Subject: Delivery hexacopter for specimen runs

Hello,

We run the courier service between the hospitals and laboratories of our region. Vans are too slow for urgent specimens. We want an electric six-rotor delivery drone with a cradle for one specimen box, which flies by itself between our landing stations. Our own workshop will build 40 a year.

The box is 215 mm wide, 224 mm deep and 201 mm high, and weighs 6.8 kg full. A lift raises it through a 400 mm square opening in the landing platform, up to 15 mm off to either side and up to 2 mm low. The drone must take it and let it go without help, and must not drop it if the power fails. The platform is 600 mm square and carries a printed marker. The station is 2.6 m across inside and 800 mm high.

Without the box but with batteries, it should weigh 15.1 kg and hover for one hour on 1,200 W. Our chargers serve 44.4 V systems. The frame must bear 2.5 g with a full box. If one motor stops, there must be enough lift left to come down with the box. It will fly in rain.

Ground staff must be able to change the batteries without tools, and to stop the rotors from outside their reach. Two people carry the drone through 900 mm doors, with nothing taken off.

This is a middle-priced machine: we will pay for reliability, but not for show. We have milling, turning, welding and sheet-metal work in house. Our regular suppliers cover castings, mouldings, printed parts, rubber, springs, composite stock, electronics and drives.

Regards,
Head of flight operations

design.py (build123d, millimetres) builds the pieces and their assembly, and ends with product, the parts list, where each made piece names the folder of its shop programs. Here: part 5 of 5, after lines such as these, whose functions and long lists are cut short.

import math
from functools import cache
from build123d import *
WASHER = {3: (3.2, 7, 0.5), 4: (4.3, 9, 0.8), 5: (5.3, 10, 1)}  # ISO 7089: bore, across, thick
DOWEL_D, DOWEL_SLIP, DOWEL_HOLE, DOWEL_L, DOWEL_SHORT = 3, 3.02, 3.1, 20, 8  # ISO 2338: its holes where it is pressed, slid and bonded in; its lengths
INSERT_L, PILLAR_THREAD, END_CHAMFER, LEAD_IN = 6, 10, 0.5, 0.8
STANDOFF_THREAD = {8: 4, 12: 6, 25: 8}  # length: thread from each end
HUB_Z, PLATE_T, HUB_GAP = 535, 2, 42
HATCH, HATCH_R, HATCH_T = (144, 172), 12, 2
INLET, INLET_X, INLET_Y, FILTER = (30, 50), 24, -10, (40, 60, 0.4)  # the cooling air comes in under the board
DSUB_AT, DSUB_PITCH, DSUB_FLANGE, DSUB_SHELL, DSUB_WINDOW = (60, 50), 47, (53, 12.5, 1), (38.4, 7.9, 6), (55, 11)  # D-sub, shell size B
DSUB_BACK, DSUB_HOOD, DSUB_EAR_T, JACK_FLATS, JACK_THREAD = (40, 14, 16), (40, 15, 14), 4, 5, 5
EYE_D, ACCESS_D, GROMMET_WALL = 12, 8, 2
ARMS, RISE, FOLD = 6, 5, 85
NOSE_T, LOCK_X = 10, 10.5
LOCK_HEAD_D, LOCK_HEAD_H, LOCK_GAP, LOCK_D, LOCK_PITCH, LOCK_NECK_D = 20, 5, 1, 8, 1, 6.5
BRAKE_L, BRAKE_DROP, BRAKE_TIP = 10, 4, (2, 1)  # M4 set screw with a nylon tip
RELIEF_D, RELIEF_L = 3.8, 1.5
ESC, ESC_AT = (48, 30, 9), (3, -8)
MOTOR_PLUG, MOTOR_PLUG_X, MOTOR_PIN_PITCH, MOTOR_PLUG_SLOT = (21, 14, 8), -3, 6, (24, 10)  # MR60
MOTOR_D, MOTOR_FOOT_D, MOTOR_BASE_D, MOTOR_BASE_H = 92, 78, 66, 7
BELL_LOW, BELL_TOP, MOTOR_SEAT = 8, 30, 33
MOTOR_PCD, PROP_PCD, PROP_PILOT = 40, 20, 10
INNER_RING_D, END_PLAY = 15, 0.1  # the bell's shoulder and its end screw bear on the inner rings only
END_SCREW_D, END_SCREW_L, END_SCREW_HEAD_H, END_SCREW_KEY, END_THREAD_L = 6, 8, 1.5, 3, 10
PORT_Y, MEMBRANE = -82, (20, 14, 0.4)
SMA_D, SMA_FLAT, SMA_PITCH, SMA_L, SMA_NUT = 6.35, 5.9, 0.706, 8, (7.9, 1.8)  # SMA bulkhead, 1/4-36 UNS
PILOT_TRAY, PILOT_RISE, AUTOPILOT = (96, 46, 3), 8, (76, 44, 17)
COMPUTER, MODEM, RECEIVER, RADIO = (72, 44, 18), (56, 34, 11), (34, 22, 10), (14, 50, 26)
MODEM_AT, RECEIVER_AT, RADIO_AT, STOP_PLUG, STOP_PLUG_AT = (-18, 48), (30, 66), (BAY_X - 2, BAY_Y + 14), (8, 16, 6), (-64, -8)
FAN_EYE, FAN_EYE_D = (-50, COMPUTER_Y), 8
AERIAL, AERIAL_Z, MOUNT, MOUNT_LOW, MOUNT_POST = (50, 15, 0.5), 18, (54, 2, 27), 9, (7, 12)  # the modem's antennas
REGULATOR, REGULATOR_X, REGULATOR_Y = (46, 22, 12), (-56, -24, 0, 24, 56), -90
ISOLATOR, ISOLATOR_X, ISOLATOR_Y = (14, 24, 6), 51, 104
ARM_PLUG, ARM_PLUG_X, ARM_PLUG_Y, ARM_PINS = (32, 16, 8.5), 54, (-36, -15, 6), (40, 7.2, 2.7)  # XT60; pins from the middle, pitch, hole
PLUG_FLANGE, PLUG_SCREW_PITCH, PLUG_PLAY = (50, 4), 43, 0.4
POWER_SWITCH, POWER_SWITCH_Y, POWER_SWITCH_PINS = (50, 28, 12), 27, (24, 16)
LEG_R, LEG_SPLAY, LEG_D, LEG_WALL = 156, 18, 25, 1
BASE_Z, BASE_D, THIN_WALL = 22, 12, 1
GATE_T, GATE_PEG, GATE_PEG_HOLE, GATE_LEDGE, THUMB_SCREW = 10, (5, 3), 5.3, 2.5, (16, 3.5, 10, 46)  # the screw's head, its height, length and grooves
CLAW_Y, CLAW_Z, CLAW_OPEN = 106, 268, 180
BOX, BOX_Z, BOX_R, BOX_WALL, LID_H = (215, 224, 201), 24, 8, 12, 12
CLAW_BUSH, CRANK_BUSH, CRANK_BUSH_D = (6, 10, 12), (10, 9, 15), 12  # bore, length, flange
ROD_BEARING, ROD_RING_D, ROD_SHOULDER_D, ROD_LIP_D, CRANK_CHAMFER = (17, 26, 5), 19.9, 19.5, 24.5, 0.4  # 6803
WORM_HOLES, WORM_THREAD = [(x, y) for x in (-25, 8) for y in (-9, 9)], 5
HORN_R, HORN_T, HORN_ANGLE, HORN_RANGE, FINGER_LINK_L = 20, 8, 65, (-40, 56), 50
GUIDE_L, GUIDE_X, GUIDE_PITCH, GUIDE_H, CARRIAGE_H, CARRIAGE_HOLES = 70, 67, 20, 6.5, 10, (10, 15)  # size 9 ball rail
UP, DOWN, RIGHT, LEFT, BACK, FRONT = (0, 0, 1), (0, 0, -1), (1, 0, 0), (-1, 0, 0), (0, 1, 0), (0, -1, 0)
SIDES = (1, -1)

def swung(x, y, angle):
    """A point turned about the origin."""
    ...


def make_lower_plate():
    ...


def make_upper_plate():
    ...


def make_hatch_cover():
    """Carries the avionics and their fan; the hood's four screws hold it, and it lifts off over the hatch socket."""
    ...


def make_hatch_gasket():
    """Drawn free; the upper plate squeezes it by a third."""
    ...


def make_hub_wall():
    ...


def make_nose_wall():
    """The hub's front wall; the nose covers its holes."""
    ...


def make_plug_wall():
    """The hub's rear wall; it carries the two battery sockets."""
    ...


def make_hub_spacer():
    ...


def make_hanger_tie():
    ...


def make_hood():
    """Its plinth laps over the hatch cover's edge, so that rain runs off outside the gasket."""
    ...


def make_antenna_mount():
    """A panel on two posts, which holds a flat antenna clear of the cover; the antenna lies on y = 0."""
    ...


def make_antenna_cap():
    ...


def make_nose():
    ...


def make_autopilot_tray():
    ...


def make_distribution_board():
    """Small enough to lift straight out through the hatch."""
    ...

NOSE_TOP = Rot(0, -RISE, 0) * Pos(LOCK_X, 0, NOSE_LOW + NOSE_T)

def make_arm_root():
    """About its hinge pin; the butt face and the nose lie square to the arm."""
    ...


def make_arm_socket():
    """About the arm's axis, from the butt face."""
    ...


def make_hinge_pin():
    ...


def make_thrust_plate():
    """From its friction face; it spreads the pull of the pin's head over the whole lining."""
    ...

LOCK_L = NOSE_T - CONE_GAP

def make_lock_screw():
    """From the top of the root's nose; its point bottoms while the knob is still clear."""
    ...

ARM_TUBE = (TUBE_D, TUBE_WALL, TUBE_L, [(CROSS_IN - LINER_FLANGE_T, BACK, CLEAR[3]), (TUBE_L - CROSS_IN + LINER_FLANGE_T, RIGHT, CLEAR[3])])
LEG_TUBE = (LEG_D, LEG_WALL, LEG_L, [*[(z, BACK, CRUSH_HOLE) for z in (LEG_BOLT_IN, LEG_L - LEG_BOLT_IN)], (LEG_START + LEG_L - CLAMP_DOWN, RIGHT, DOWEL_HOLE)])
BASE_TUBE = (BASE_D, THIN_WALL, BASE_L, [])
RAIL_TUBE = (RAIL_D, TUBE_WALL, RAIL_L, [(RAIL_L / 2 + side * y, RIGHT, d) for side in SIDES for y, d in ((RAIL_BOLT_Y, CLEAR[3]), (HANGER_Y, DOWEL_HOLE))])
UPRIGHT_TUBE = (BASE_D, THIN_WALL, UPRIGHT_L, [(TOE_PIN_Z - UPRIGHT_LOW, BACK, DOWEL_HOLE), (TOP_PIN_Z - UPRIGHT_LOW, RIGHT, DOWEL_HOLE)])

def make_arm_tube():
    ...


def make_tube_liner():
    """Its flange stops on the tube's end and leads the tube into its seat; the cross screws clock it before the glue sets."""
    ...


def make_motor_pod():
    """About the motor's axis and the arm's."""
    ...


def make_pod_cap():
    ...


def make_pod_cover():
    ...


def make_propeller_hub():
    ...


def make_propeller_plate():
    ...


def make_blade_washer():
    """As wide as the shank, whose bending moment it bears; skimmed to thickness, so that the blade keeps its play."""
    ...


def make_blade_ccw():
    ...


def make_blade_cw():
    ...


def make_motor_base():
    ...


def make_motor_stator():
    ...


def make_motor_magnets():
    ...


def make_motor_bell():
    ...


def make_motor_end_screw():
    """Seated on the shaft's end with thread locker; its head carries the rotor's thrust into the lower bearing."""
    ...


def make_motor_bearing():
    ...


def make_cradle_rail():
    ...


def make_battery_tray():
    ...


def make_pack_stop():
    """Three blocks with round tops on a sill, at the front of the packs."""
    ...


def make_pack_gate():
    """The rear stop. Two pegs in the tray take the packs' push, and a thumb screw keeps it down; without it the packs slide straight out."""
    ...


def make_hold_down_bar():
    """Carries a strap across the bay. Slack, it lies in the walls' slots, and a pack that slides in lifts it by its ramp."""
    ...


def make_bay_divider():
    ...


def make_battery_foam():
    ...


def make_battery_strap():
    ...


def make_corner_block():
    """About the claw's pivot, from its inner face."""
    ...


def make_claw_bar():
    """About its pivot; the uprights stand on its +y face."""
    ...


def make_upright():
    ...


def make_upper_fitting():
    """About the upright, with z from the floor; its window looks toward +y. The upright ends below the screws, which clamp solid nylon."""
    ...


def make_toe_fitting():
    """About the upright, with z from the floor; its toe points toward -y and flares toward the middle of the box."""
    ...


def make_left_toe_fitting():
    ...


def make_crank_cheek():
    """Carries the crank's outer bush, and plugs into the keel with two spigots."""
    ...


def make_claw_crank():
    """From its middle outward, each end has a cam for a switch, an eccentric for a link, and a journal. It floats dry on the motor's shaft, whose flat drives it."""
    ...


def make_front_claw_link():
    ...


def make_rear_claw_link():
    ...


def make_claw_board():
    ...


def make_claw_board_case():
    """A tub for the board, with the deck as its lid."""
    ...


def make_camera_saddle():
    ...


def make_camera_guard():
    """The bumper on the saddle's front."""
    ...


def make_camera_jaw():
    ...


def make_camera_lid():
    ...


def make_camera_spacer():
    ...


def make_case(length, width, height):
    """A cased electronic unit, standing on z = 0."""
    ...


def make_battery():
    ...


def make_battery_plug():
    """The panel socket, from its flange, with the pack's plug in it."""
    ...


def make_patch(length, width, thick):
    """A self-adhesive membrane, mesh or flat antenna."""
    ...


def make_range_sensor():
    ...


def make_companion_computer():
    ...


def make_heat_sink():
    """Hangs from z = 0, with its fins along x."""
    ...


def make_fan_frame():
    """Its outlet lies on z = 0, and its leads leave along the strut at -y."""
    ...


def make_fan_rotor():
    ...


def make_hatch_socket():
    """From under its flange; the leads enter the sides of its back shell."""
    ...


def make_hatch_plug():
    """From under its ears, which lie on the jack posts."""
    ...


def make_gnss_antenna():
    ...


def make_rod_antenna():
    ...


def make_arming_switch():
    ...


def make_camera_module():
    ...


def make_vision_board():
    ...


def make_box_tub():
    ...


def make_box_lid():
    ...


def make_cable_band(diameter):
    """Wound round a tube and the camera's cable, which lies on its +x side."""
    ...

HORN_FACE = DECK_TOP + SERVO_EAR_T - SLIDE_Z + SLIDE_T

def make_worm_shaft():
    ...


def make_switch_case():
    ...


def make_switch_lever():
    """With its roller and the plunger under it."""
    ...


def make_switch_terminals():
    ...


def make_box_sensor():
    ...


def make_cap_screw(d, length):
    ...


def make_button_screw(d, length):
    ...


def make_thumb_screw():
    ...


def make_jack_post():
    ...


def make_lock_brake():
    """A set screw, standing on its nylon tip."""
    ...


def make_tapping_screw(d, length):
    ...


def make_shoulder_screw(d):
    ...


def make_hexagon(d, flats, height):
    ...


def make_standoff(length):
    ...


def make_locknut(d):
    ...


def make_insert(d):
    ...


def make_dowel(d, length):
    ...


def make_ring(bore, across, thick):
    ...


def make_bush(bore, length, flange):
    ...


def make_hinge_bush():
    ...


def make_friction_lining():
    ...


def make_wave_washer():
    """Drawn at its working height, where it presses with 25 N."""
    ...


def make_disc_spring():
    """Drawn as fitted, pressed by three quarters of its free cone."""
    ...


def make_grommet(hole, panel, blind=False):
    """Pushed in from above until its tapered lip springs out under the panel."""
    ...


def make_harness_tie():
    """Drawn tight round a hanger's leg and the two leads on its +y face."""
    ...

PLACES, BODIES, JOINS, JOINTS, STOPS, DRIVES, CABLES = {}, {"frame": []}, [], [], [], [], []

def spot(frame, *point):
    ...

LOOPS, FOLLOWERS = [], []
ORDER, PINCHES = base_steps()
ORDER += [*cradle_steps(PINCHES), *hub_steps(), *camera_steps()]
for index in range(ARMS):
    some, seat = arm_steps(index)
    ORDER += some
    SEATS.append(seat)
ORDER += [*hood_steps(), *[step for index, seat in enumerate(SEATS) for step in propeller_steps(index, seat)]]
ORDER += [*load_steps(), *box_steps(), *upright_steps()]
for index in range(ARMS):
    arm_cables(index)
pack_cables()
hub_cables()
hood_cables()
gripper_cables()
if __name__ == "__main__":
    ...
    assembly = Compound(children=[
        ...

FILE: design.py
        *[at * make_worm_shaft() for at in PLACES["Worm shaft"]],  # Worm shaft
        *[at * make_claw_crank() for at in PLACES["Claw crank"]],  # Claw crank
        *[at * make_crank_cheek() for at in PLACES["Crank cheek"]],  # Crank cheek
        *[at * make_bush(*CRANK_BUSH) for at in PLACES["Crank bush"]],  # Crank bush
        *[at * make_ring(ROD_BEARING[0], ROD_RING_D, ROD_BEARING[2]) for at in PLACES["Link bearing inner ring"]],  # Link bearing inner ring
        *[at * make_ring(ROD_RING_D + 0.2, *ROD_BEARING[1:]) for at in PLACES["Link bearing outer ring"]],  # Link bearing outer ring
        *[at * make_switch_lever() for at in PLACES["Switch lever"]],  # Switch lever
        *[at * make_switch_case() for at in PLACES["Switch case"]],  # Switch case
        *[at * make_switch_terminals() for at in PLACES["Switch terminals"]],  # Switch terminals
        *[at * make_box_sensor() for at in PLACES["Box sensor"]],  # Box sensor
        *[at * make_corner_block() for at in PLACES["Corner block"]],  # Corner block
        *[at * make_bush(*CLAW_BUSH) for at in PLACES["Claw bush"]],  # Claw bush
        *[at * make_claw_bar() for at in PLACES["Claw bar"]],  # Claw bar
        *[at * make_rear_claw_link() for at in PLACES["Rear claw link"]],  # Rear claw link
        *[at * make_front_claw_link() for at in PLACES["Front claw link"]],  # Front claw link
        *[at * make_claw_board() for at in PLACES["Claw board"]],  # Claw board
        *[at * make_claw_board_case() for at in PLACES["Claw board case"]],  # Claw board case
        *[at * make_hanger_tie() for at in PLACES["Hanger tie"]],  # Hanger tie
        *[at * make_harness_tie() for at in PLACES["Harness tie"]],  # Harness tie
        *[at * make_cradle_rail() for at in PLACES["Cradle rail"]],  # Cradle rail
        *[at * make_battery_tray() for at in PLACES["Battery tray"]],  # Battery tray
        *[at * make_battery_foam() for at in PLACES["Battery foam"]],  # Battery foam
        *[at * make_bay_divider() for at in PLACES["Bay divider"]],  # Bay divider
        *[at * make_pack_stop() for at in PLACES["Pack stop"]],  # Pack stop
        *[at * make_pack_gate() for at in PLACES["Pack gate"]],  # Pack gate
        *[at * make_thumb_screw() for at in PLACES["Thumb screw"]],  # Thumb screw
        *[at * make_hold_down_bar() for at in PLACES["Hold-down bar"]],  # Hold-down bar
        *[at * make_lower_plate() for at in PLACES["Lower plate"]],  # Lower plate
        *[at * make_distribution_board() for at in PLACES["Distribution board"]],  # Distribution board
        *[at * make_case(*ARM_PLUG) for at in PLACES["Arm plug"]],  # Arm plug
        *[at * make_battery_plug() for at in PLACES["Battery plug"]],  # Battery plug
        *[at * make_case(*POWER_SWITCH) for at in PLACES["Power switch"]],  # Power switch
        *[at * make_case(*REGULATOR) for at in PLACES["Regulator 12 V"]],  # Regulator 12 V
        *[at * make_case(*REGULATOR) for at in PLACES["Regulator 5 V"]],  # Regulator 5 V
        *[at * make_case(*REGULATOR) for at in PLACES["Regulator 7.4 V"]],  # Regulator 7.4 V
        *[at * make_case(*ISOLATOR) for at in PLACES["Data isolator"]],  # Data isolator
        *[at * make_patch(*FILTER) for at in PLACES["Inlet mesh"]],  # Inlet mesh
        *[at * make_hatch_socket() for at in PLACES["Hatch socket"]],  # Hatch socket
        *[at * make_jack_post() for at in PLACES["Jack post"]],  # Jack post
        *[at * make_hatch_plug() for at in PLACES["Hatch plug"]],  # Hatch plug
        *[at * make_grommet(EYE_D, PLATE_T) for at in PLACES["Harness grommet"]],  # Harness grommet
        *[at * make_arm_root() for at in PLACES["Arm root"]],  # Arm root
        *[at * make_arm_root() for at in PLACES["Front arm root"]],  # Front arm root
        *[at * make_hub_spacer() for at in PLACES["Hub spacer"]],  # Hub spacer
        *[at * make_nose() for at in PLACES["Nose"]],  # Nose
        *[at * make_range_sensor() for at in PLACES["Range sensor"]],  # Range sensor
        *[at * make_hub_wall() for at in PLACES["Hub wall"]],  # Hub wall
        *[at * make_nose_wall() for at in PLACES["Nose wall"]],  # Nose wall
        *[at * make_plug_wall() for at in PLACES["Plug wall"]],  # Plug wall
        *[at * make_upper_plate() for at in PLACES["Upper plate"]],  # Upper plate
        *[at * make_grommet(ACCESS_D, PLATE_T, blind=True) for at in PLACES["Access plug"]],  # Access plug
        *[at * make_hatch_cover() for at in PLACES["Hatch cover"]],  # Hatch cover
        *[at * make_hatch_gasket() for at in PLACES["Hatch gasket"]],  # Hatch gasket
        *[at * make_autopilot_tray() for at in PLACES["Autopilot tray"]],  # Autopilot tray
        *[at * make_case(*AUTOPILOT) for at in PLACES["Autopilot"]],  # Autopilot
        *[at * make_companion_computer() for at in PLACES["Companion computer"]],  # Companion computer
        *[at * make_heat_sink() for at in PLACES["Heat sink"]],  # Heat sink
        *[at * make_fan_frame() for at in PLACES["Fan frame"]],  # Fan frame
        *[at * make_fan_rotor() for at in PLACES["Fan rotor"]],  # Fan rotor
        *[at * make_case(*MODEM) for at in PLACES["Modem"]],  # Modem
        *[at * make_antenna_mount() for at in PLACES["Antenna mount"]],  # Antenna mount
        *[at * make_patch(*AERIAL) for at in PLACES["Cellular antenna"]],  # Cellular antenna
        *[at * make_patch(*AERIAL) for at in PLACES["Beacon antenna"]],  # Beacon antenna
        *[at * make_case(*RECEIVER) for at in PLACES["Receiver"]],  # Receiver
        *[at * make_case(*RADIO) for at in PLACES["Telemetry radio"]],  # Telemetry radio
        *[at * make_case(*STOP_PLUG) for at in PLACES["Stop plug"]],  # Stop plug
        *[at * make_grommet(FAN_EYE_D, HATCH_T) for at in PLACES["Fan grommet"]],  # Fan grommet
        *[at * make_hood() for at in PLACES["Hood"]],  # Hood
        *[at * make_patch(*MEMBRANE) for at in PLACES["Vent membrane"]],  # Vent membrane
        *[at * make_gnss_antenna() for at in PLACES["Satellite antenna"]],  # Satellite antenna
        *[at * make_antenna_cap() for at in PLACES["Antenna cap"]],  # Antenna cap
        *[at * make_rod_antenna() for at in PLACES["Rod antenna"]],  # Rod antenna
        *[at * make_hexagon(SMA_D, *SMA_NUT) for at in PLACES["Antenna nut"]],  # Antenna nut
        *[at * make_arming_switch() for at in PLACES["Arming switch"]],  # Arming switch
        *[at * make_camera_saddle() for at in PLACES["Camera saddle"]],  # Camera saddle
        *[at * make_camera_jaw() for at in PLACES["Camera jaw"]],  # Camera jaw
        *[at * make_camera_guard() for at in PLACES["Camera guard"]],  # Camera guard
        *[at * make_camera_module() for at in PLACES["Landing camera"]],  # Landing camera
        *[at * make_cable_band(LEG_D) for at in PLACES["Leg band"]],  # Leg band
        *[at * make_cable_band(BASE_D) for at in PLACES["Base band"]],  # Base band
        *[at * make_vision_board() for at in PLACES["Vision board"]],  # Vision board
        *[at * make_camera_spacer() for at in PLACES["Camera spacer"]],  # Camera spacer
        *[at * make_camera_lid() for at in PLACES["Camera lid"]],  # Camera lid
        *[at * make_arm_socket() for at in PLACES["Arm socket"]],  # Arm socket
        *[at * make_arm_tube() for at in PLACES["Arm tube"]],  # Arm tube
        *[at * make_tube_liner() for at in PLACES["Tube liner"]],  # Tube liner
        *[at * make_motor_pod() for at in PLACES["Motor pod"]],  # Motor pod
        *[at * make_pod_cap() for at in PLACES["Pod cap"]],  # Pod cap
        *[at * make_pod_cover() for at in PLACES["Pod cover"]],  # Pod cover
        *[at * make_case(*ESC) for at in PLACES["Speed controller"]],  # Speed controller
        *[at * make_case(*MOTOR_PLUG) for at in PLACES["Motor plug"]],  # Motor plug
        *[at * make_hinge_bush() for at in PLACES["Hinge bush"]],  # Hinge bush
        *[at * make_friction_lining() for at in PLACES["Friction lining"]],  # Friction lining
        *[at * make_motor_base() for at in PLACES["Motor base"]],  # Motor base
        *[at * make_motor_stator() for at in PLACES["Motor stator"]],  # Motor stator
        *[at * make_motor_bell() for at in PLACES["Motor bell"]],  # Motor bell
        *[at * make_motor_magnets() for at in PLACES["Motor magnets"]],  # Motor magnets
        *[at * make_motor_bearing() for at in PLACES["Motor bearing"]],  # Motor bearing
        *[at * make_motor_end_screw() for at in PLACES["Motor end screw"]],  # Motor end screw
        *[at * make_thrust_plate() for at in PLACES["Thrust plate"]],  # Thrust plate
        *[at * make_hinge_pin() for at in PLACES["Hinge pin"]],  # Hinge pin
        *[at * make_disc_spring() for at in PLACES["Disc spring"]],  # Disc spring
        *[at * make_lock_screw() for at in PLACES["Lock screw"]],  # Lock screw
        *[at * make_lock_brake() for at in PLACES["Lock brake"]],  # Lock brake
        *[at * make_arm_socket() for at in PLACES["Front arm socket"]],  # Front arm socket
        *[at * make_propeller_hub() for at in PLACES["Propeller hub"]],  # Propeller hub
        *[at * make_blade_washer() for at in PLACES["Blade washer"]],  # Blade washer
        *[at * make_wave_washer() for at in PLACES["Wave washer"]],  # Wave washer
        *[at * make_blade_ccw() for at in PLACES["Blade CCW"]],  # Blade CCW
        *[at * make_propeller_plate() for at in PLACES["Propeller plate"]],  # Propeller plate
        *[at * make_blade_cw() for at in PLACES["Blade CW"]],  # Blade CW
        *[at * make_battery() for at in PLACES["Battery"]],  # Battery
        *[at * make_battery_strap() for at in PLACES["Battery strap"]],  # Battery strap
        *[at * make_box_tub() for at in PLACES["Box tub"]],  # Box tub
        *[at * make_box_lid() for at in PLACES["Box lid"]],  # Box lid
        *[at * make_upright() for at in PLACES["Upright"]],  # Upright
        *[at * make_toe_fitting() for at in PLACES["Toe fitting"]],  # Toe fitting
        *[at * make_left_toe_fitting() for at in PLACES["Left toe fitting"]],  # Left toe fitting
        *[at * make_upper_fitting() for at in PLACES["Upper fitting"]],  # Upper fitting
        *[at * make_button_screw(3, 10) for at in PLACES["Button screw M3x10"]],  # Button screw M3x10
        *[at * make_button_screw(3, 12) for at in PLACES["Button screw M3x12"]],  # Button screw M3x12
        *[at * make_button_screw(3, 16) for at in PLACES["Button screw M3x16"]],  # Button screw M3x16
        *[at * make_button_screw(3, 20) for at in PLACES["Button screw M3x20"]],  # Button screw M3x20
        *[at * make_button_screw(3, 25) for at in PLACES["Button screw M3x25"]],  # Button screw M3x25
        *[at * make_button_screw(3, 30) for at in PLACES["Button screw M3x30"]],  # Button screw M3x30
        *[at * make_button_screw(3, 6) for at in PLACES["Button screw M3x6"]],  # Button screw M3x6
        *[at * make_button_screw(3, 8) for at in PLACES["Button screw M3x8"]],  # Button screw M3x8
        *[at * make_button_screw(4, 12) for at in PLACES["Button screw M4x12"]],  # Button screw M4x12
        *[at * make_button_screw(4, 20) for at in PLACES["Button screw M4x20"]],  # Button screw M4x20
        *[at * make_button_screw(4, 35) for at in PLACES["Button screw M4x35"]],  # Button screw M4x35
        *[at * make_button_screw(4, 8) for at in PLACES["Button screw M4x8"]],  # Button screw M4x8
        *[at * make_cap_screw(3, 12) for at in PLACES["Cap screw M3x12"]],  # Cap screw M3x12
        *[at * make_cap_screw(3, 16) for at in PLACES["Cap screw M3x16"]],  # Cap screw M3x16
        *[at * make_cap_screw(4, 30) for at in PLACES["Cap screw M4x30"]],  # Cap screw M4x30
        *[at * make_dowel(DOWEL_D, DOWEL_L) for at in PLACES["Dowel 3x20"]],  # Dowel 3x20
        *[at * make_dowel(DOWEL_D, DOWEL_SHORT) for at in PLACES["Dowel 3x8"]],  # Dowel 3x8
        *[at * make_insert(3) for at in PLACES["Insert M3"]],  # Insert M3
        *[at * make_insert(4) for at in PLACES["Insert M4"]],  # Insert M4
        *[at * make_locknut(3) for at in PLACES["Locknut M3"]],  # Locknut M3
        *[at * make_locknut(4) for at in PLACES["Locknut M4"]],  # Locknut M4
        *[at * make_locknut(5) for at in PLACES["Locknut M5"]],  # Locknut M5
        *[at * make_shoulder_screw(4) for at in PLACES["Shoulder screw 4x6"]],  # Shoulder screw 4x6
        *[at * make_shoulder_screw(5) for at in PLACES["Shoulder screw 5x6"]],  # Shoulder screw 5x6
        *[at * make_shoulder_screw(6) for at in PLACES["Shoulder screw 6x16"]],  # Shoulder screw 6x16
        *[at * make_standoff(12) for at in PLACES["Standoff M3x12"]],  # Standoff M3x12
        *[at * make_standoff(25) for at in PLACES["Standoff M3x25"]],  # Standoff M3x25
        *[at * make_standoff(8) for at in PLACES["Standoff M3x8"]],  # Standoff M3x8
        *[at * make_tapping_screw(2.2, 19) for at in PLACES["Tapping screw 2.2x19"]],  # Tapping screw 2.2x19
        *[at * make_tapping_screw(2.2, 9.5) for at in PLACES["Tapping screw 2.2x9.5"]],  # Tapping screw 2.2x9.5
        *[at * make_tapping_screw(2.9, 16) for at in PLACES["Tapping screw 2.9x16"]],  # Tapping screw 2.9x16
        *[at * make_tapping_screw(2.9, 6.5) for at in PLACES["Tapping screw 2.9x6.5"]],  # Tapping screw 2.9x6.5
        *[at * make_tapping_screw(2.9, 9.5) for at in PLACES["Tapping screw 2.9x9.5"]],  # Tapping screw 2.9x9.5
        *[at * make_hexagon(12, 18, 6) for at in PLACES["Thin nut M12"]],  # Thin nut M12
        *[at * make_ring(*WASHER[3]) for at in PLACES["Washer M3"]],  # Washer M3
        *[at * make_ring(*WASHER[4]) for at in PLACES["Washer M4"]],  # Washer M4
        *[at * make_ring(*WASHER[5]) for at in PLACES["Washer M5"]],  # Washer M5
    ])

    def made(folder, material, finish, **more):
        return {"folder": folder, "material": material, "finish": finish, **more}

    def unit(name, material, finish, grams, **more):
        return {"bought": name, "material": material, "finish": finish, "grams": grams, **more}

    def carbon_tube(diameter, wall, length, holes, grams):
        name = f"roll-wrapped carbon fibre tube {diameter} x {diameter - 2 * wall:g}, 3K twill, 70 GPa, cut to {length}"
        return unit(name + (" and cross drilled" if holes else ""), "carbon fibre", CARBON, grams)

    def thread(d, pitch, points, start, end, male=False):
        return [{"male": male, "d": d, "pitch": pitch, "from": [x, y, start], "to": [x, y, end]} for x, y in points]

    def ring(pcd):
        return [swung(pcd / 2, 0, 45 + 90 * n) for n in range(4)]

    ALLOY, SHEET, LAMINATE, STAINLESS = "aluminium 6061-T6", "aluminium 5052-H32", "phenolic laminate", "stainless steel 303"
    BLACK, RED, CARBON, NYLON, SLATE, TEAL = "#131417 anodised", "#861420 anodised", "#18191b plastic", "#141518 plastic", "#0f1218 plastic", "#2b6c78 plastic"
    MOTOR = "brushless outrunner motor 8110, 100 KV, 44.4 V, 36 A, 36 slots and 42 magnets"
    SERVO_NAME = "hobby servo standard 65 g, digital, 270 deg, 3.2 N m, 7.4 V, with a 25T double aluminium arm"
    WORM = "worm gear motor 12 V 6 rpm, 1.5 N m, 46 x 32, shaft 6 mm"
    GUIDE = "profile rail and carriage miniature 9, standard, 70 long, 1.86 kN, static pitch moment 7.3 N m"
    MICROSWITCH = "sealed subminiature microswitch with roller lever 20 x 10 x 6.4, IP67, 3 A 125 V, solder"
    AXIAL_FAN = "axial fan 40 x 40 x 10, 12 V, 11 m3/h"
    SPECIMEN_BOX = "insulated specimen box with lid, 215 x 224 x 201"
    LOCK_THREAD = [{"male": False, "d": LOCK_D, "pitch": LOCK_PITCH, "from": spot(NOSE_TOP, 0, 0, 0), "to": spot(NOSE_TOP, 0, 0, -NOSE_T)}]
    STANDARDS = {"Button screw": "ISO7380", "Cap screw": "ISO4762", "Washer": "ISO7089", "Tapping screw": "TAPPING", "Locknut": "ISO10511", "Dowel": "ISO2338"}

    product = {
        "name": "Valqari VQ1600 delivery hexacopter",
        "yearly": 40,
        "pieces": {
            "Lower plate": made("lower_plate", ALLOY, BLACK),
            "Upper plate": made("upper_plate", ALLOY, BLACK),
            "Hub wall": made("hub_wall", LAMINATE, CARBON),
            "Nose wall": made("nose_wall", LAMINATE, CARBON),
            "Plug wall": made("plug_wall", ALLOY, BLACK),
            "Hatch cover": made("hatch_cover", LAMINATE, CARBON),
            "Hub spacer": made("hub_spacer", ALLOY, BLACK),
            "Hood": made("hood", "PA12", SLATE),
            "Antenna cap": made("antenna_cap", "PA12", NYLON),
            "Nose": made("nose", "PA12", SLATE),
            "Autopilot tray": made("autopilot_tray", "PA12", NYLON),
            "Antenna mount": made("antenna_mount", "PA12", NYLON),
            "Distribution board": made("distribution_board", "FR4", "green plastic"),
            "Arm root": made("arm_root", ALLOY, BLACK, threads=LOCK_THREAD),
            "Front arm root": made("arm_root", ALLOY, RED, threads=LOCK_THREAD),
            "Arm socket": made("arm_socket", ALLOY, BLACK),
            "Front arm socket": made("arm_socket", ALLOY, RED),
            "Hinge pin": made("hinge_pin", STAINLESS, "stainless steel"),
            "Thrust plate": made("thrust_plate", STAINLESS, "stainless steel"),
            "Lock screw": made("lock_screw", STAINLESS, "stainless steel", threads=thread(LOCK_D, LOCK_PITCH, [(0, 0)], LOCK_GAP - RELIEF_L, -LOCK_L, male=True)),
            "Arm tube": carbon_tube(*ARM_TUBE, 111.5),
            "Tube liner": made("tube_liner", ALLOY, BLACK),
            "Motor pod": made("motor_pod", ALLOY, BLACK),
            "Pod cap": made("pod_cap", ALLOY, BLACK),
            "Pod cover": made("pod_cover", SHEET, BLACK),
            "Propeller hub": made("propeller_hub", ALLOY, BLACK),
            "Propeller plate": made("propeller_plate", ALLOY, BLACK),
            "Blade washer": made("blade_washer", "acetal (POM)", "black plastic"),
            "Leg socket": made("leg_socket", ALLOY, BLACK),
            "Leg": carbon_tube(*LEG_TUBE, 60.6),
            "Crush sleeve": made("crush_sleeve", ALLOY, BLACK),
            "Base tube": carbon_tube(*BASE_TUBE, 23.1),
            "Foot": made("foot", "PA12", NYLON),
            "Foot pad": made("foot_pad", "rubber EPDM", "black rubber"),
            "Right leg clamp": made("leg_clamp_right", "PA12", TEAL),
            "Left leg clamp": made("leg_clamp_left", "PA12", TEAL),
            "Cradle rail": carbon_tube(*RAIL_TUBE, 28.1),
            "Hanger": made("hanger", "PA12", SLATE),
            "Hanger tie": made("hanger_tie", ALLOY, BLACK),
            "Battery tray": made("battery_tray", SHEET, BLACK),
            "Bay divider": made("bay_divider", "PA12", SLATE),
            "Pack stop": made("pack_stop", "PA12", SLATE),
            "Pack gate": made("pack_gate", "PA12", SLATE),
            "Hold-down bar": made("hold_down_bar", "PA12", SLATE),
            "Battery foam": made("battery_foam", "foam", "dark grey rubber"),
            "Deck": made("deck", ALLOY, BLACK),
            "Corner block": made("corner_block", "PA12", NYLON),
            "Keel": made("keel", "PA12", "black plastic"),
            "Claw bar": made("claw_bar", ALLOY, BLACK),
            "Claw crank": made("claw_crank", ALLOY, BLACK),
            "Crank cheek": made("crank_cheek", "PA12", "black plastic"),
            "Front claw link": made("front_claw_link", ALLOY, BLACK),
            "Rear claw link": made("rear_claw_link", ALLOY, BLACK),
            "Finger link": made("finger_link", "acetal (POM)", "black plastic"),
            "Finger slide": made("finger_slide", ALLOY, BLACK),
            "Finger": made("finger", "PA12", NYLON),
            "Upright": carbon_tube(*UPRIGHT_TUBE, 12.5),
            "Upper fitting": made("upper_fitting", "PA12", TEAL),
            "Toe fitting": made("toe_fitting", "PA12", TEAL),
            "Left toe fitting": made("toe_fitting_left", "PA12", TEAL),
            "Claw board": made("claw_board", "FR4", "white plastic"),
            "Claw board case": made("claw_board_case", "PA12", NYLON),
            "Camera saddle": made("camera_saddle", "PA12", NYLON),
            "Camera jaw": made("camera_jaw", "PA12", NYLON),
            "Camera guard": made("camera_guard", "PA12", NYLON),
            "Camera lid": made("camera_lid", "PA12", NYLON),
            "Camera spacer": made("camera_spacer", "PA12", TEAL),
            "Motor base": unit(MOTOR, "aluminium 7075", BLACK, 42, threads=thread(4, 0.7, ring(MOTOR_PCD), 0, MOTOR_BASE_H)),
            "Motor stator": unit(MOTOR, "copper on silicon steel", "copper", 140),
            "Motor bell": unit(MOTOR, "aluminium and steel", BLACK, 70,
                               threads=thread(3, 0.5, ring(PROP_PCD), MOTOR_SEAT, MOTOR_SEAT - 6.5) + thread(END_SCREW_D, 1, [(0, 0)], -END_PLAY, END_THREAD_L - END_PLAY)),
            "Motor magnets": unit(MOTOR, "neodymium", "nickel", 38),
            "Motor bearing": unit(MOTOR, "bearing steel", "steel", 10),
            "Motor end screw": unit(MOTOR, "alloy steel 12.9", "blackened steel", 3.7, threads=thread(END_SCREW_D, 1, [(0, 0)], 0, -END_SCREW_L, male=True)),
            "Blade CCW": unit("folding propeller blade 30 x 10.5 inch, counter-clockwise", "carbon fibre", CARBON, 45),
            "Blade CW": unit("folding propeller blade 30 x 10.5 inch, clockwise", "carbon fibre", CARBON, 45),
            "Speed controller": unit("potted brushless speed controller 44.4 V 60 A", "aluminium and epoxy", "dark grey plastic", 36),
            "Motor plug": unit("MR60 keyed three-pole plug and socket, 30 A, 60 A for seconds", "PA6", "yellow plastic", 8),
            "Battery": unit("lithium battery pack 6S 22.2 V 30 Ah, with slow 150 A fuse, thermistor and a protection board that reports on a data lead", "lithium cells", "#f4f4f2 plastic", 2550),
            "Battery strap": unit("hook-and-loop strap 20 mm with buckle", "fabric", "black fabric", 9, flexible=True),
            "Thumb screw": unit("knurled thumb screw M4 x 10, low, head 16 x 3.5, with a nylon locking patch", STAINLESS, "stainless steel", 6.1,
                                threads=thread(4, 0.7, [(0, 0)], 0, -THUMB_SCREW[2], male=True)),
            "Leg band": unit("hook-and-loop cable tie 16 x 110", "fabric", "black fabric", 1, flexible=True),
            "Base band": unit("hook-and-loop cable tie 16 x 70", "fabric", "black fabric", 0.6, flexible=True),
            "Arm plug": unit("XT60PW keyed plug and board socket, 60 A", "PA6", "yellow plastic", 8),
            "Battery plug": unit("keyed anti-spark battery plug and panel socket with signal pins, 60 V, 180 A, 300 A for seconds", "PA6", "black plastic", 45,
                                 threads=thread(3, 0.5, [(side * PLUG_SCREW_PITCH / 2, 0) for side in SIDES], 0, -PLUG_FLANGE[1])),
            "Power switch": unit("solid-state contactor module with pre-charge and an enable loop, 60 V 250 A, solder pins", "aluminium and epoxy", "aluminium", 40),
            "Regulator 12 V": unit("step-down regulator module 60 V to 12 V 5 A", "aluminium and epoxy", "aluminium", 22),
            "Regulator 7.4 V": unit("step-down regulator module 60 V to 7.4 V 5 A", "aluminium and epoxy", "aluminium", 22),
            "Regulator 5 V": unit("step-down regulator module 60 V to 5 V 5 A", "aluminium and epoxy", "aluminium", 22),
            "Data isolator": unit("isolated CAN transceiver module with its own isolated supply, 1 kV, 5 V 0.2 W", "FR4 and epoxy", "black plastic", 4),
            "Hatch socket": unit("D-sub socket, high density, 44 contacts of 3 A, with a side-entry back shell", "tinned steel and PBT", "nickel", 20),
            "Hatch plug": unit("D-sub plug, high density, 44 contacts of 3 A, with a low hood", "tinned steel and PBT", "dark grey plastic", 20),
            "Jack post": unit("hexagon standoff M3 x 6, male-female, 5 across flats, brass", "brass", "nickel", 1.1,
                              threads=thread(3, 0.5, [(0, 0)], 0, -DSUB_SHELL[2], male=True) + thread(3, 0.5, [(0, 0)], DSUB_SHELL[2], DSUB_SHELL[2] - JACK_THREAD)),
            "Stop plug": unit("keyed latching wire-to-wire plug and socket, three poles, 2 A", "PA66", "white plastic", 1),
            "Autopilot": unit("autopilot module with damped inertial sensors, barometer, two redundant supply inputs and current-limited outputs, 5 V 2.5 W", "aluminium", "orange plastic", 60),
            "Companion computer": unit("companion computer module in a flanged case, cooled through its base, with a fan output, 12 V 6 W", "aluminium", "aluminium", 74),
            "Heat sink": unit("extruded heat sink 60 x 40 x 9.5, 11 fins, 2.3 K/W under a fan", "aluminium 6063", BLACK, 26),
            "Fan frame": unit(AXIAL_FAN, "pbt, glass-filled", "black plastic", 9.9),
            "Fan rotor": unit(AXIAL_FAN, "pbt, glass-filled, on a steel ring magnet", "dark grey plastic", 6.8),
            "Modem": unit("cellular modem module with identification beacon and three U.FL antenna sockets, 5 V 2 W", "aluminium", "blue plastic", 28),
            "Cellular antenna": unit("self-adhesive flexible cellular antenna 50 x 15, 698 to 2690 MHz, with coax and U.FL plug", "polyimide", "black plastic", 1),
            "Beacon antenna": unit("self-adhesive flexible antenna 50 x 15, 2.4 GHz, with coax and U.FL plug", "polyimide", "black plastic", 1),
            "Receiver": unit("radio control receiver module with built-in antenna and two switched outputs, each with its own failsafe setting, 5 V 0.3 W", "ABS", "black plastic", 9),
            "Telemetry radio": unit("telemetry radio module 900 MHz, 5 V 1 W", "aluminium", "dark grey plastic", 22),
            "Satellite antenna": unit("satellite positioning module with antenna, compass and status lamp, 5 V 0.5 W", "ABS", "white plastic", 24),
            "Rod antenna": unit("rod antenna 900 MHz with SMA bulkhead stud", "TPE", "black plastic", 8, threads=thread(SMA_D, SMA_PITCH, [(0, 0)], 0, -SMA_L, male=True)),
            "Antenna nut": unit("thin panel nut 1/4-36, hexagon 7.9, 1.8 thick, brass", "brass", "brass", 0.39, threads=thread(SMA_D, SMA_PITCH, [(0, 0)], 0, SMA_NUT[1])),
            "Arming switch": unit("sealed arming push button 12 mm, latching, changeover, flush, 2 A", "stainless steel", "blackened steel", 6, threads=thread(12, 0.75, [(0, 0)], 0, -14, male=True)),
            "Range sensor": unit("forward range sensor module, 5 V 0.6 W", "PC", "black plastic", 12),
            "Landing camera": unit("board camera module with M12 lens, 3.3 V 0.5 W", "FR4 and glass", "black plastic", 9),
            "Vision board": unit("marker-tracking vision processor module, 5 V 2 W", "FR4", "#14140f plastic", 24),
            "Servo case": unit(SERVO_NAME, "aluminium", "#8c1c3c paint", 50),
            "Servo cap": unit(SERVO_NAME, "PA6, glass-filled", "black plastic", 13),
            "Servo output": unit(SERVO_NAME, "aluminium", "aluminium", 11, threads=thread(3, 0.5, [(HORN_R, 0), (-HORN_R, 0)], HORN_FACE, HORN_FACE - HORN_T)),
            "Worm gearbox": unit(WORM, "zinc alloy", "zinc alloy", 95, threads=thread(3, 0.5, WORM_HOLES, 0, -WORM_THREAD)),
            "Worm motor": unit(WORM, "nickel steel", "nickel", 52),
            "Worm shaft": unit(WORM, "steel", "steel", 8.6),
            "Ball rail": unit(GUIDE, "bearing steel", "ground steel", 27),
            "Carriage": unit(GUIDE, "bearing steel", "ground steel", 16,
                             threads=thread(3, 0.5, [(x * CARRIAGE_HOLES[0] / 2, y * CARRIAGE_HOLES[1] / 2) for x in SIDES for y in SIDES], CARRIAGE_H, CARRIAGE_H - 3.5)),
            "Box sensor": unit("reflective infrared proximity sensor, 5 V 0.1 W", "PC", "black plastic", 2),
            "Switch case": unit(MICROSWITCH, "PBT", "black plastic", 1.3),
            "Switch terminals": unit(MICROSWITCH, "brass", "silver-plated", 0.28),
            "Switch lever": unit(MICROSWITCH, "stainless steel", "stainless steel", 0.3),
            "Hinge bush": unit("wrapped composite bush 6 x 8 x 6", "mild steel strip with sintered bronze and PTFE lining", "steel", 0.99),
            "Friction lining": unit("friction washer 6.2 x 22 x 1, moulded clutch lining", "phenolic friction material", "dark grey plastic", 0.6),
            "Disc spring": unit("disc spring DIN 2093 A, 12.5 x 6.2 x 0.7, 660 N", "spring steel 51CrV4", "blackened steel", 0.51),
            "Wave washer": unit("wave spring washer for bearing 626, 18.6 x 15.3 x 0.25, 25 N", "spring steel", "bright steel", 0.172, flexible=True),
            "Lock brake": unit("set screw with nylon tip M4 x 10, socket 2", "stainless steel", "stainless steel", 0.6, threads=thread(4, 0.7, [(0, 0)], BRAKE_TIP[1], BRAKE_L, male=True)),
            "Claw bush": unit("flanged plain bush 6 x 8 x 10, flange 12, plastic", "filled pa6 with solid lubricant", "dark grey plastic", 0.4),
            "Crank bush": unit("flanged plain bush 10 x 12 x 9, flange 15, plastic", "filled pa6 with solid lubricant", "dark grey plastic", 0.55),
            "Link bearing inner ring": {"bought": "BEARING 6803"},
            "Link bearing outer ring": {"bought": "BEARING 6803"},
            "Hatch gasket": unit("self-adhesive closed-cell EPDM foam tape 3 x 1.5", "foam", "black rubber", 0.5),
            "Vent membrane": unit("self-adhesive water-repellent vent patch 20 x 14, woven polyester", "fabric", "dark grey fabric", 0.1),
            "Inlet mesh": unit("self-adhesive water-repellent air filter mesh 40 x 60, woven polyester, 60% open", "fabric", "dark grey fabric", 0.4),
            "Access plug": unit("push-in blind rubber grommet with a tapered lip, hole 8, 2 mm panel", "rubber", "black rubber", 0.5, flexible=True),
            "Fan grommet": unit("push-in rubber grommet with a tapered lip, hole 8, bore 4, 2 mm panel", "rubber", "black rubber", 0.4, flexible=True),
            "Harness grommet": unit("push-in rubber grommet with a tapered lip, hole 12, bore 8, 2 mm panel", "rubber", "black rubber", 0.9, flexible=True),
            "Deck grommet": unit("push-in rubber grommet with a tapered lip, hole 12, bore 8, 3 mm panel", "rubber", "black rubber", 0.9, flexible=True),
            "Harness tie": unit("cable tie 2.5 x 100, nylon, 80 N", "pa66", "black plastic", 0.3, flexible=True),
            "Box tub": unit(SPECIMEN_BOX, "expanded polypropylene", "#353637 plastic", 260, prop=True),
            "Box lid": unit(SPECIMEN_BOX, "expanded polypropylene", "#414244 plastic", 90, prop=True),
            "Shoulder screw 4x6": unit("shoulder screw 4 x 6, M3, 12.9", "alloy steel 12.9", "blackened steel", 1.7, threads=thread(3, 0.5, [(0, 0)], -1.5, -7, male=True)),
            "Shoulder screw 5x6": unit("shoulder screw 5 x 6, M4, 12.9", "alloy steel 12.9", "blackened steel", 3.4, threads=thread(4, 0.7, [(0, 0)], -2, -8, male=True)),
            "Shoulder screw 6x16": unit("shoulder screw 6 x 16, M5, ISO 7379, 12.9", "alloy steel 12.9", "blackened steel", 7.3, threads=thread(5, 0.8, [(0, 0)], -2.4, -9.5, male=True)),
            **{f"Standoff M3x{n}": unit(f"hexagon standoff M3 x {n}, female-female, 5.5 across flats, brass", "brass", "brass", round(0.18 * n, 1),
                                        threads=thread(3, 0.5, [(0, 0)], 0, depth) + thread(3, 0.5, [(0, 0)], n, n - depth)) for n, depth in STANDOFF_THREAD.items()},
            "Insert M3": {"bought": f"INSERT M3x{INSERT_L}"},
            "Insert M4": {"bought": f"INSERT M4x{INSERT_L}"},
            "Thin nut M12": {"bought": "ISO4035 M12x0.75"},
            **{name: {"bought": name.replace(kind, standard), "finish": "stainless steel" if kind == "Button screw" else "blackened steel"}
               for name in PLACES for kind, standard in STANDARDS.items() if name.startswith(kind)},
        },
        "bodies": BODIES,
        "joins": JOINS,
        "joints": JOINTS,
        "stops": STOPS,
        "loops": LOOPS,
        "followers": FOLLOWERS,
        "drives": DRIVES,
        "tools": [{"on": "Toe fitting-1", "at": [0, CLAW_Y, BOX_Z], "payload_kg": 6.8}],  # the box lies on the toes of both claws, which one drive works
        "balances": True,
        "cables": CABLES,
        "order": ORDER,
        "show": [
            {"move": {"fingers": HORN_RANGE[1]}, "seconds": 0.8},
            {"move": {f"rotor {k + 1}": 1440 for k in range(ARMS)}, "seconds": 2.6, "steady": True},
            {"move": {"fingers": HORN_RANGE[0]}, "seconds": 0.8},
            {"move": {"claws": CLAW_OPEN}, "seconds": 1.2},
            {"move": {"box": BOX_Z}, "seconds": 0.6},
        ],
        "carries": [{"on": [f"{name}-{n + 1}" for name in ("Toe fitting", "Left toe fitting") for n in range(2)], "newtons": 67}],  # the payload, which the claws also let go
        "spec": {"grams": 15100, "volts": 44.4, "watts": 1200, "run_hours": 1,
                 "loads": [{"on": "Toe fitting-1", "newtons": 42, "way": list(DOWN)}, {"on": "Motor base-1", "newtons": 90, "way": list(UP)}]},  # one toe's and one rotor's share at 2.5 g
    }
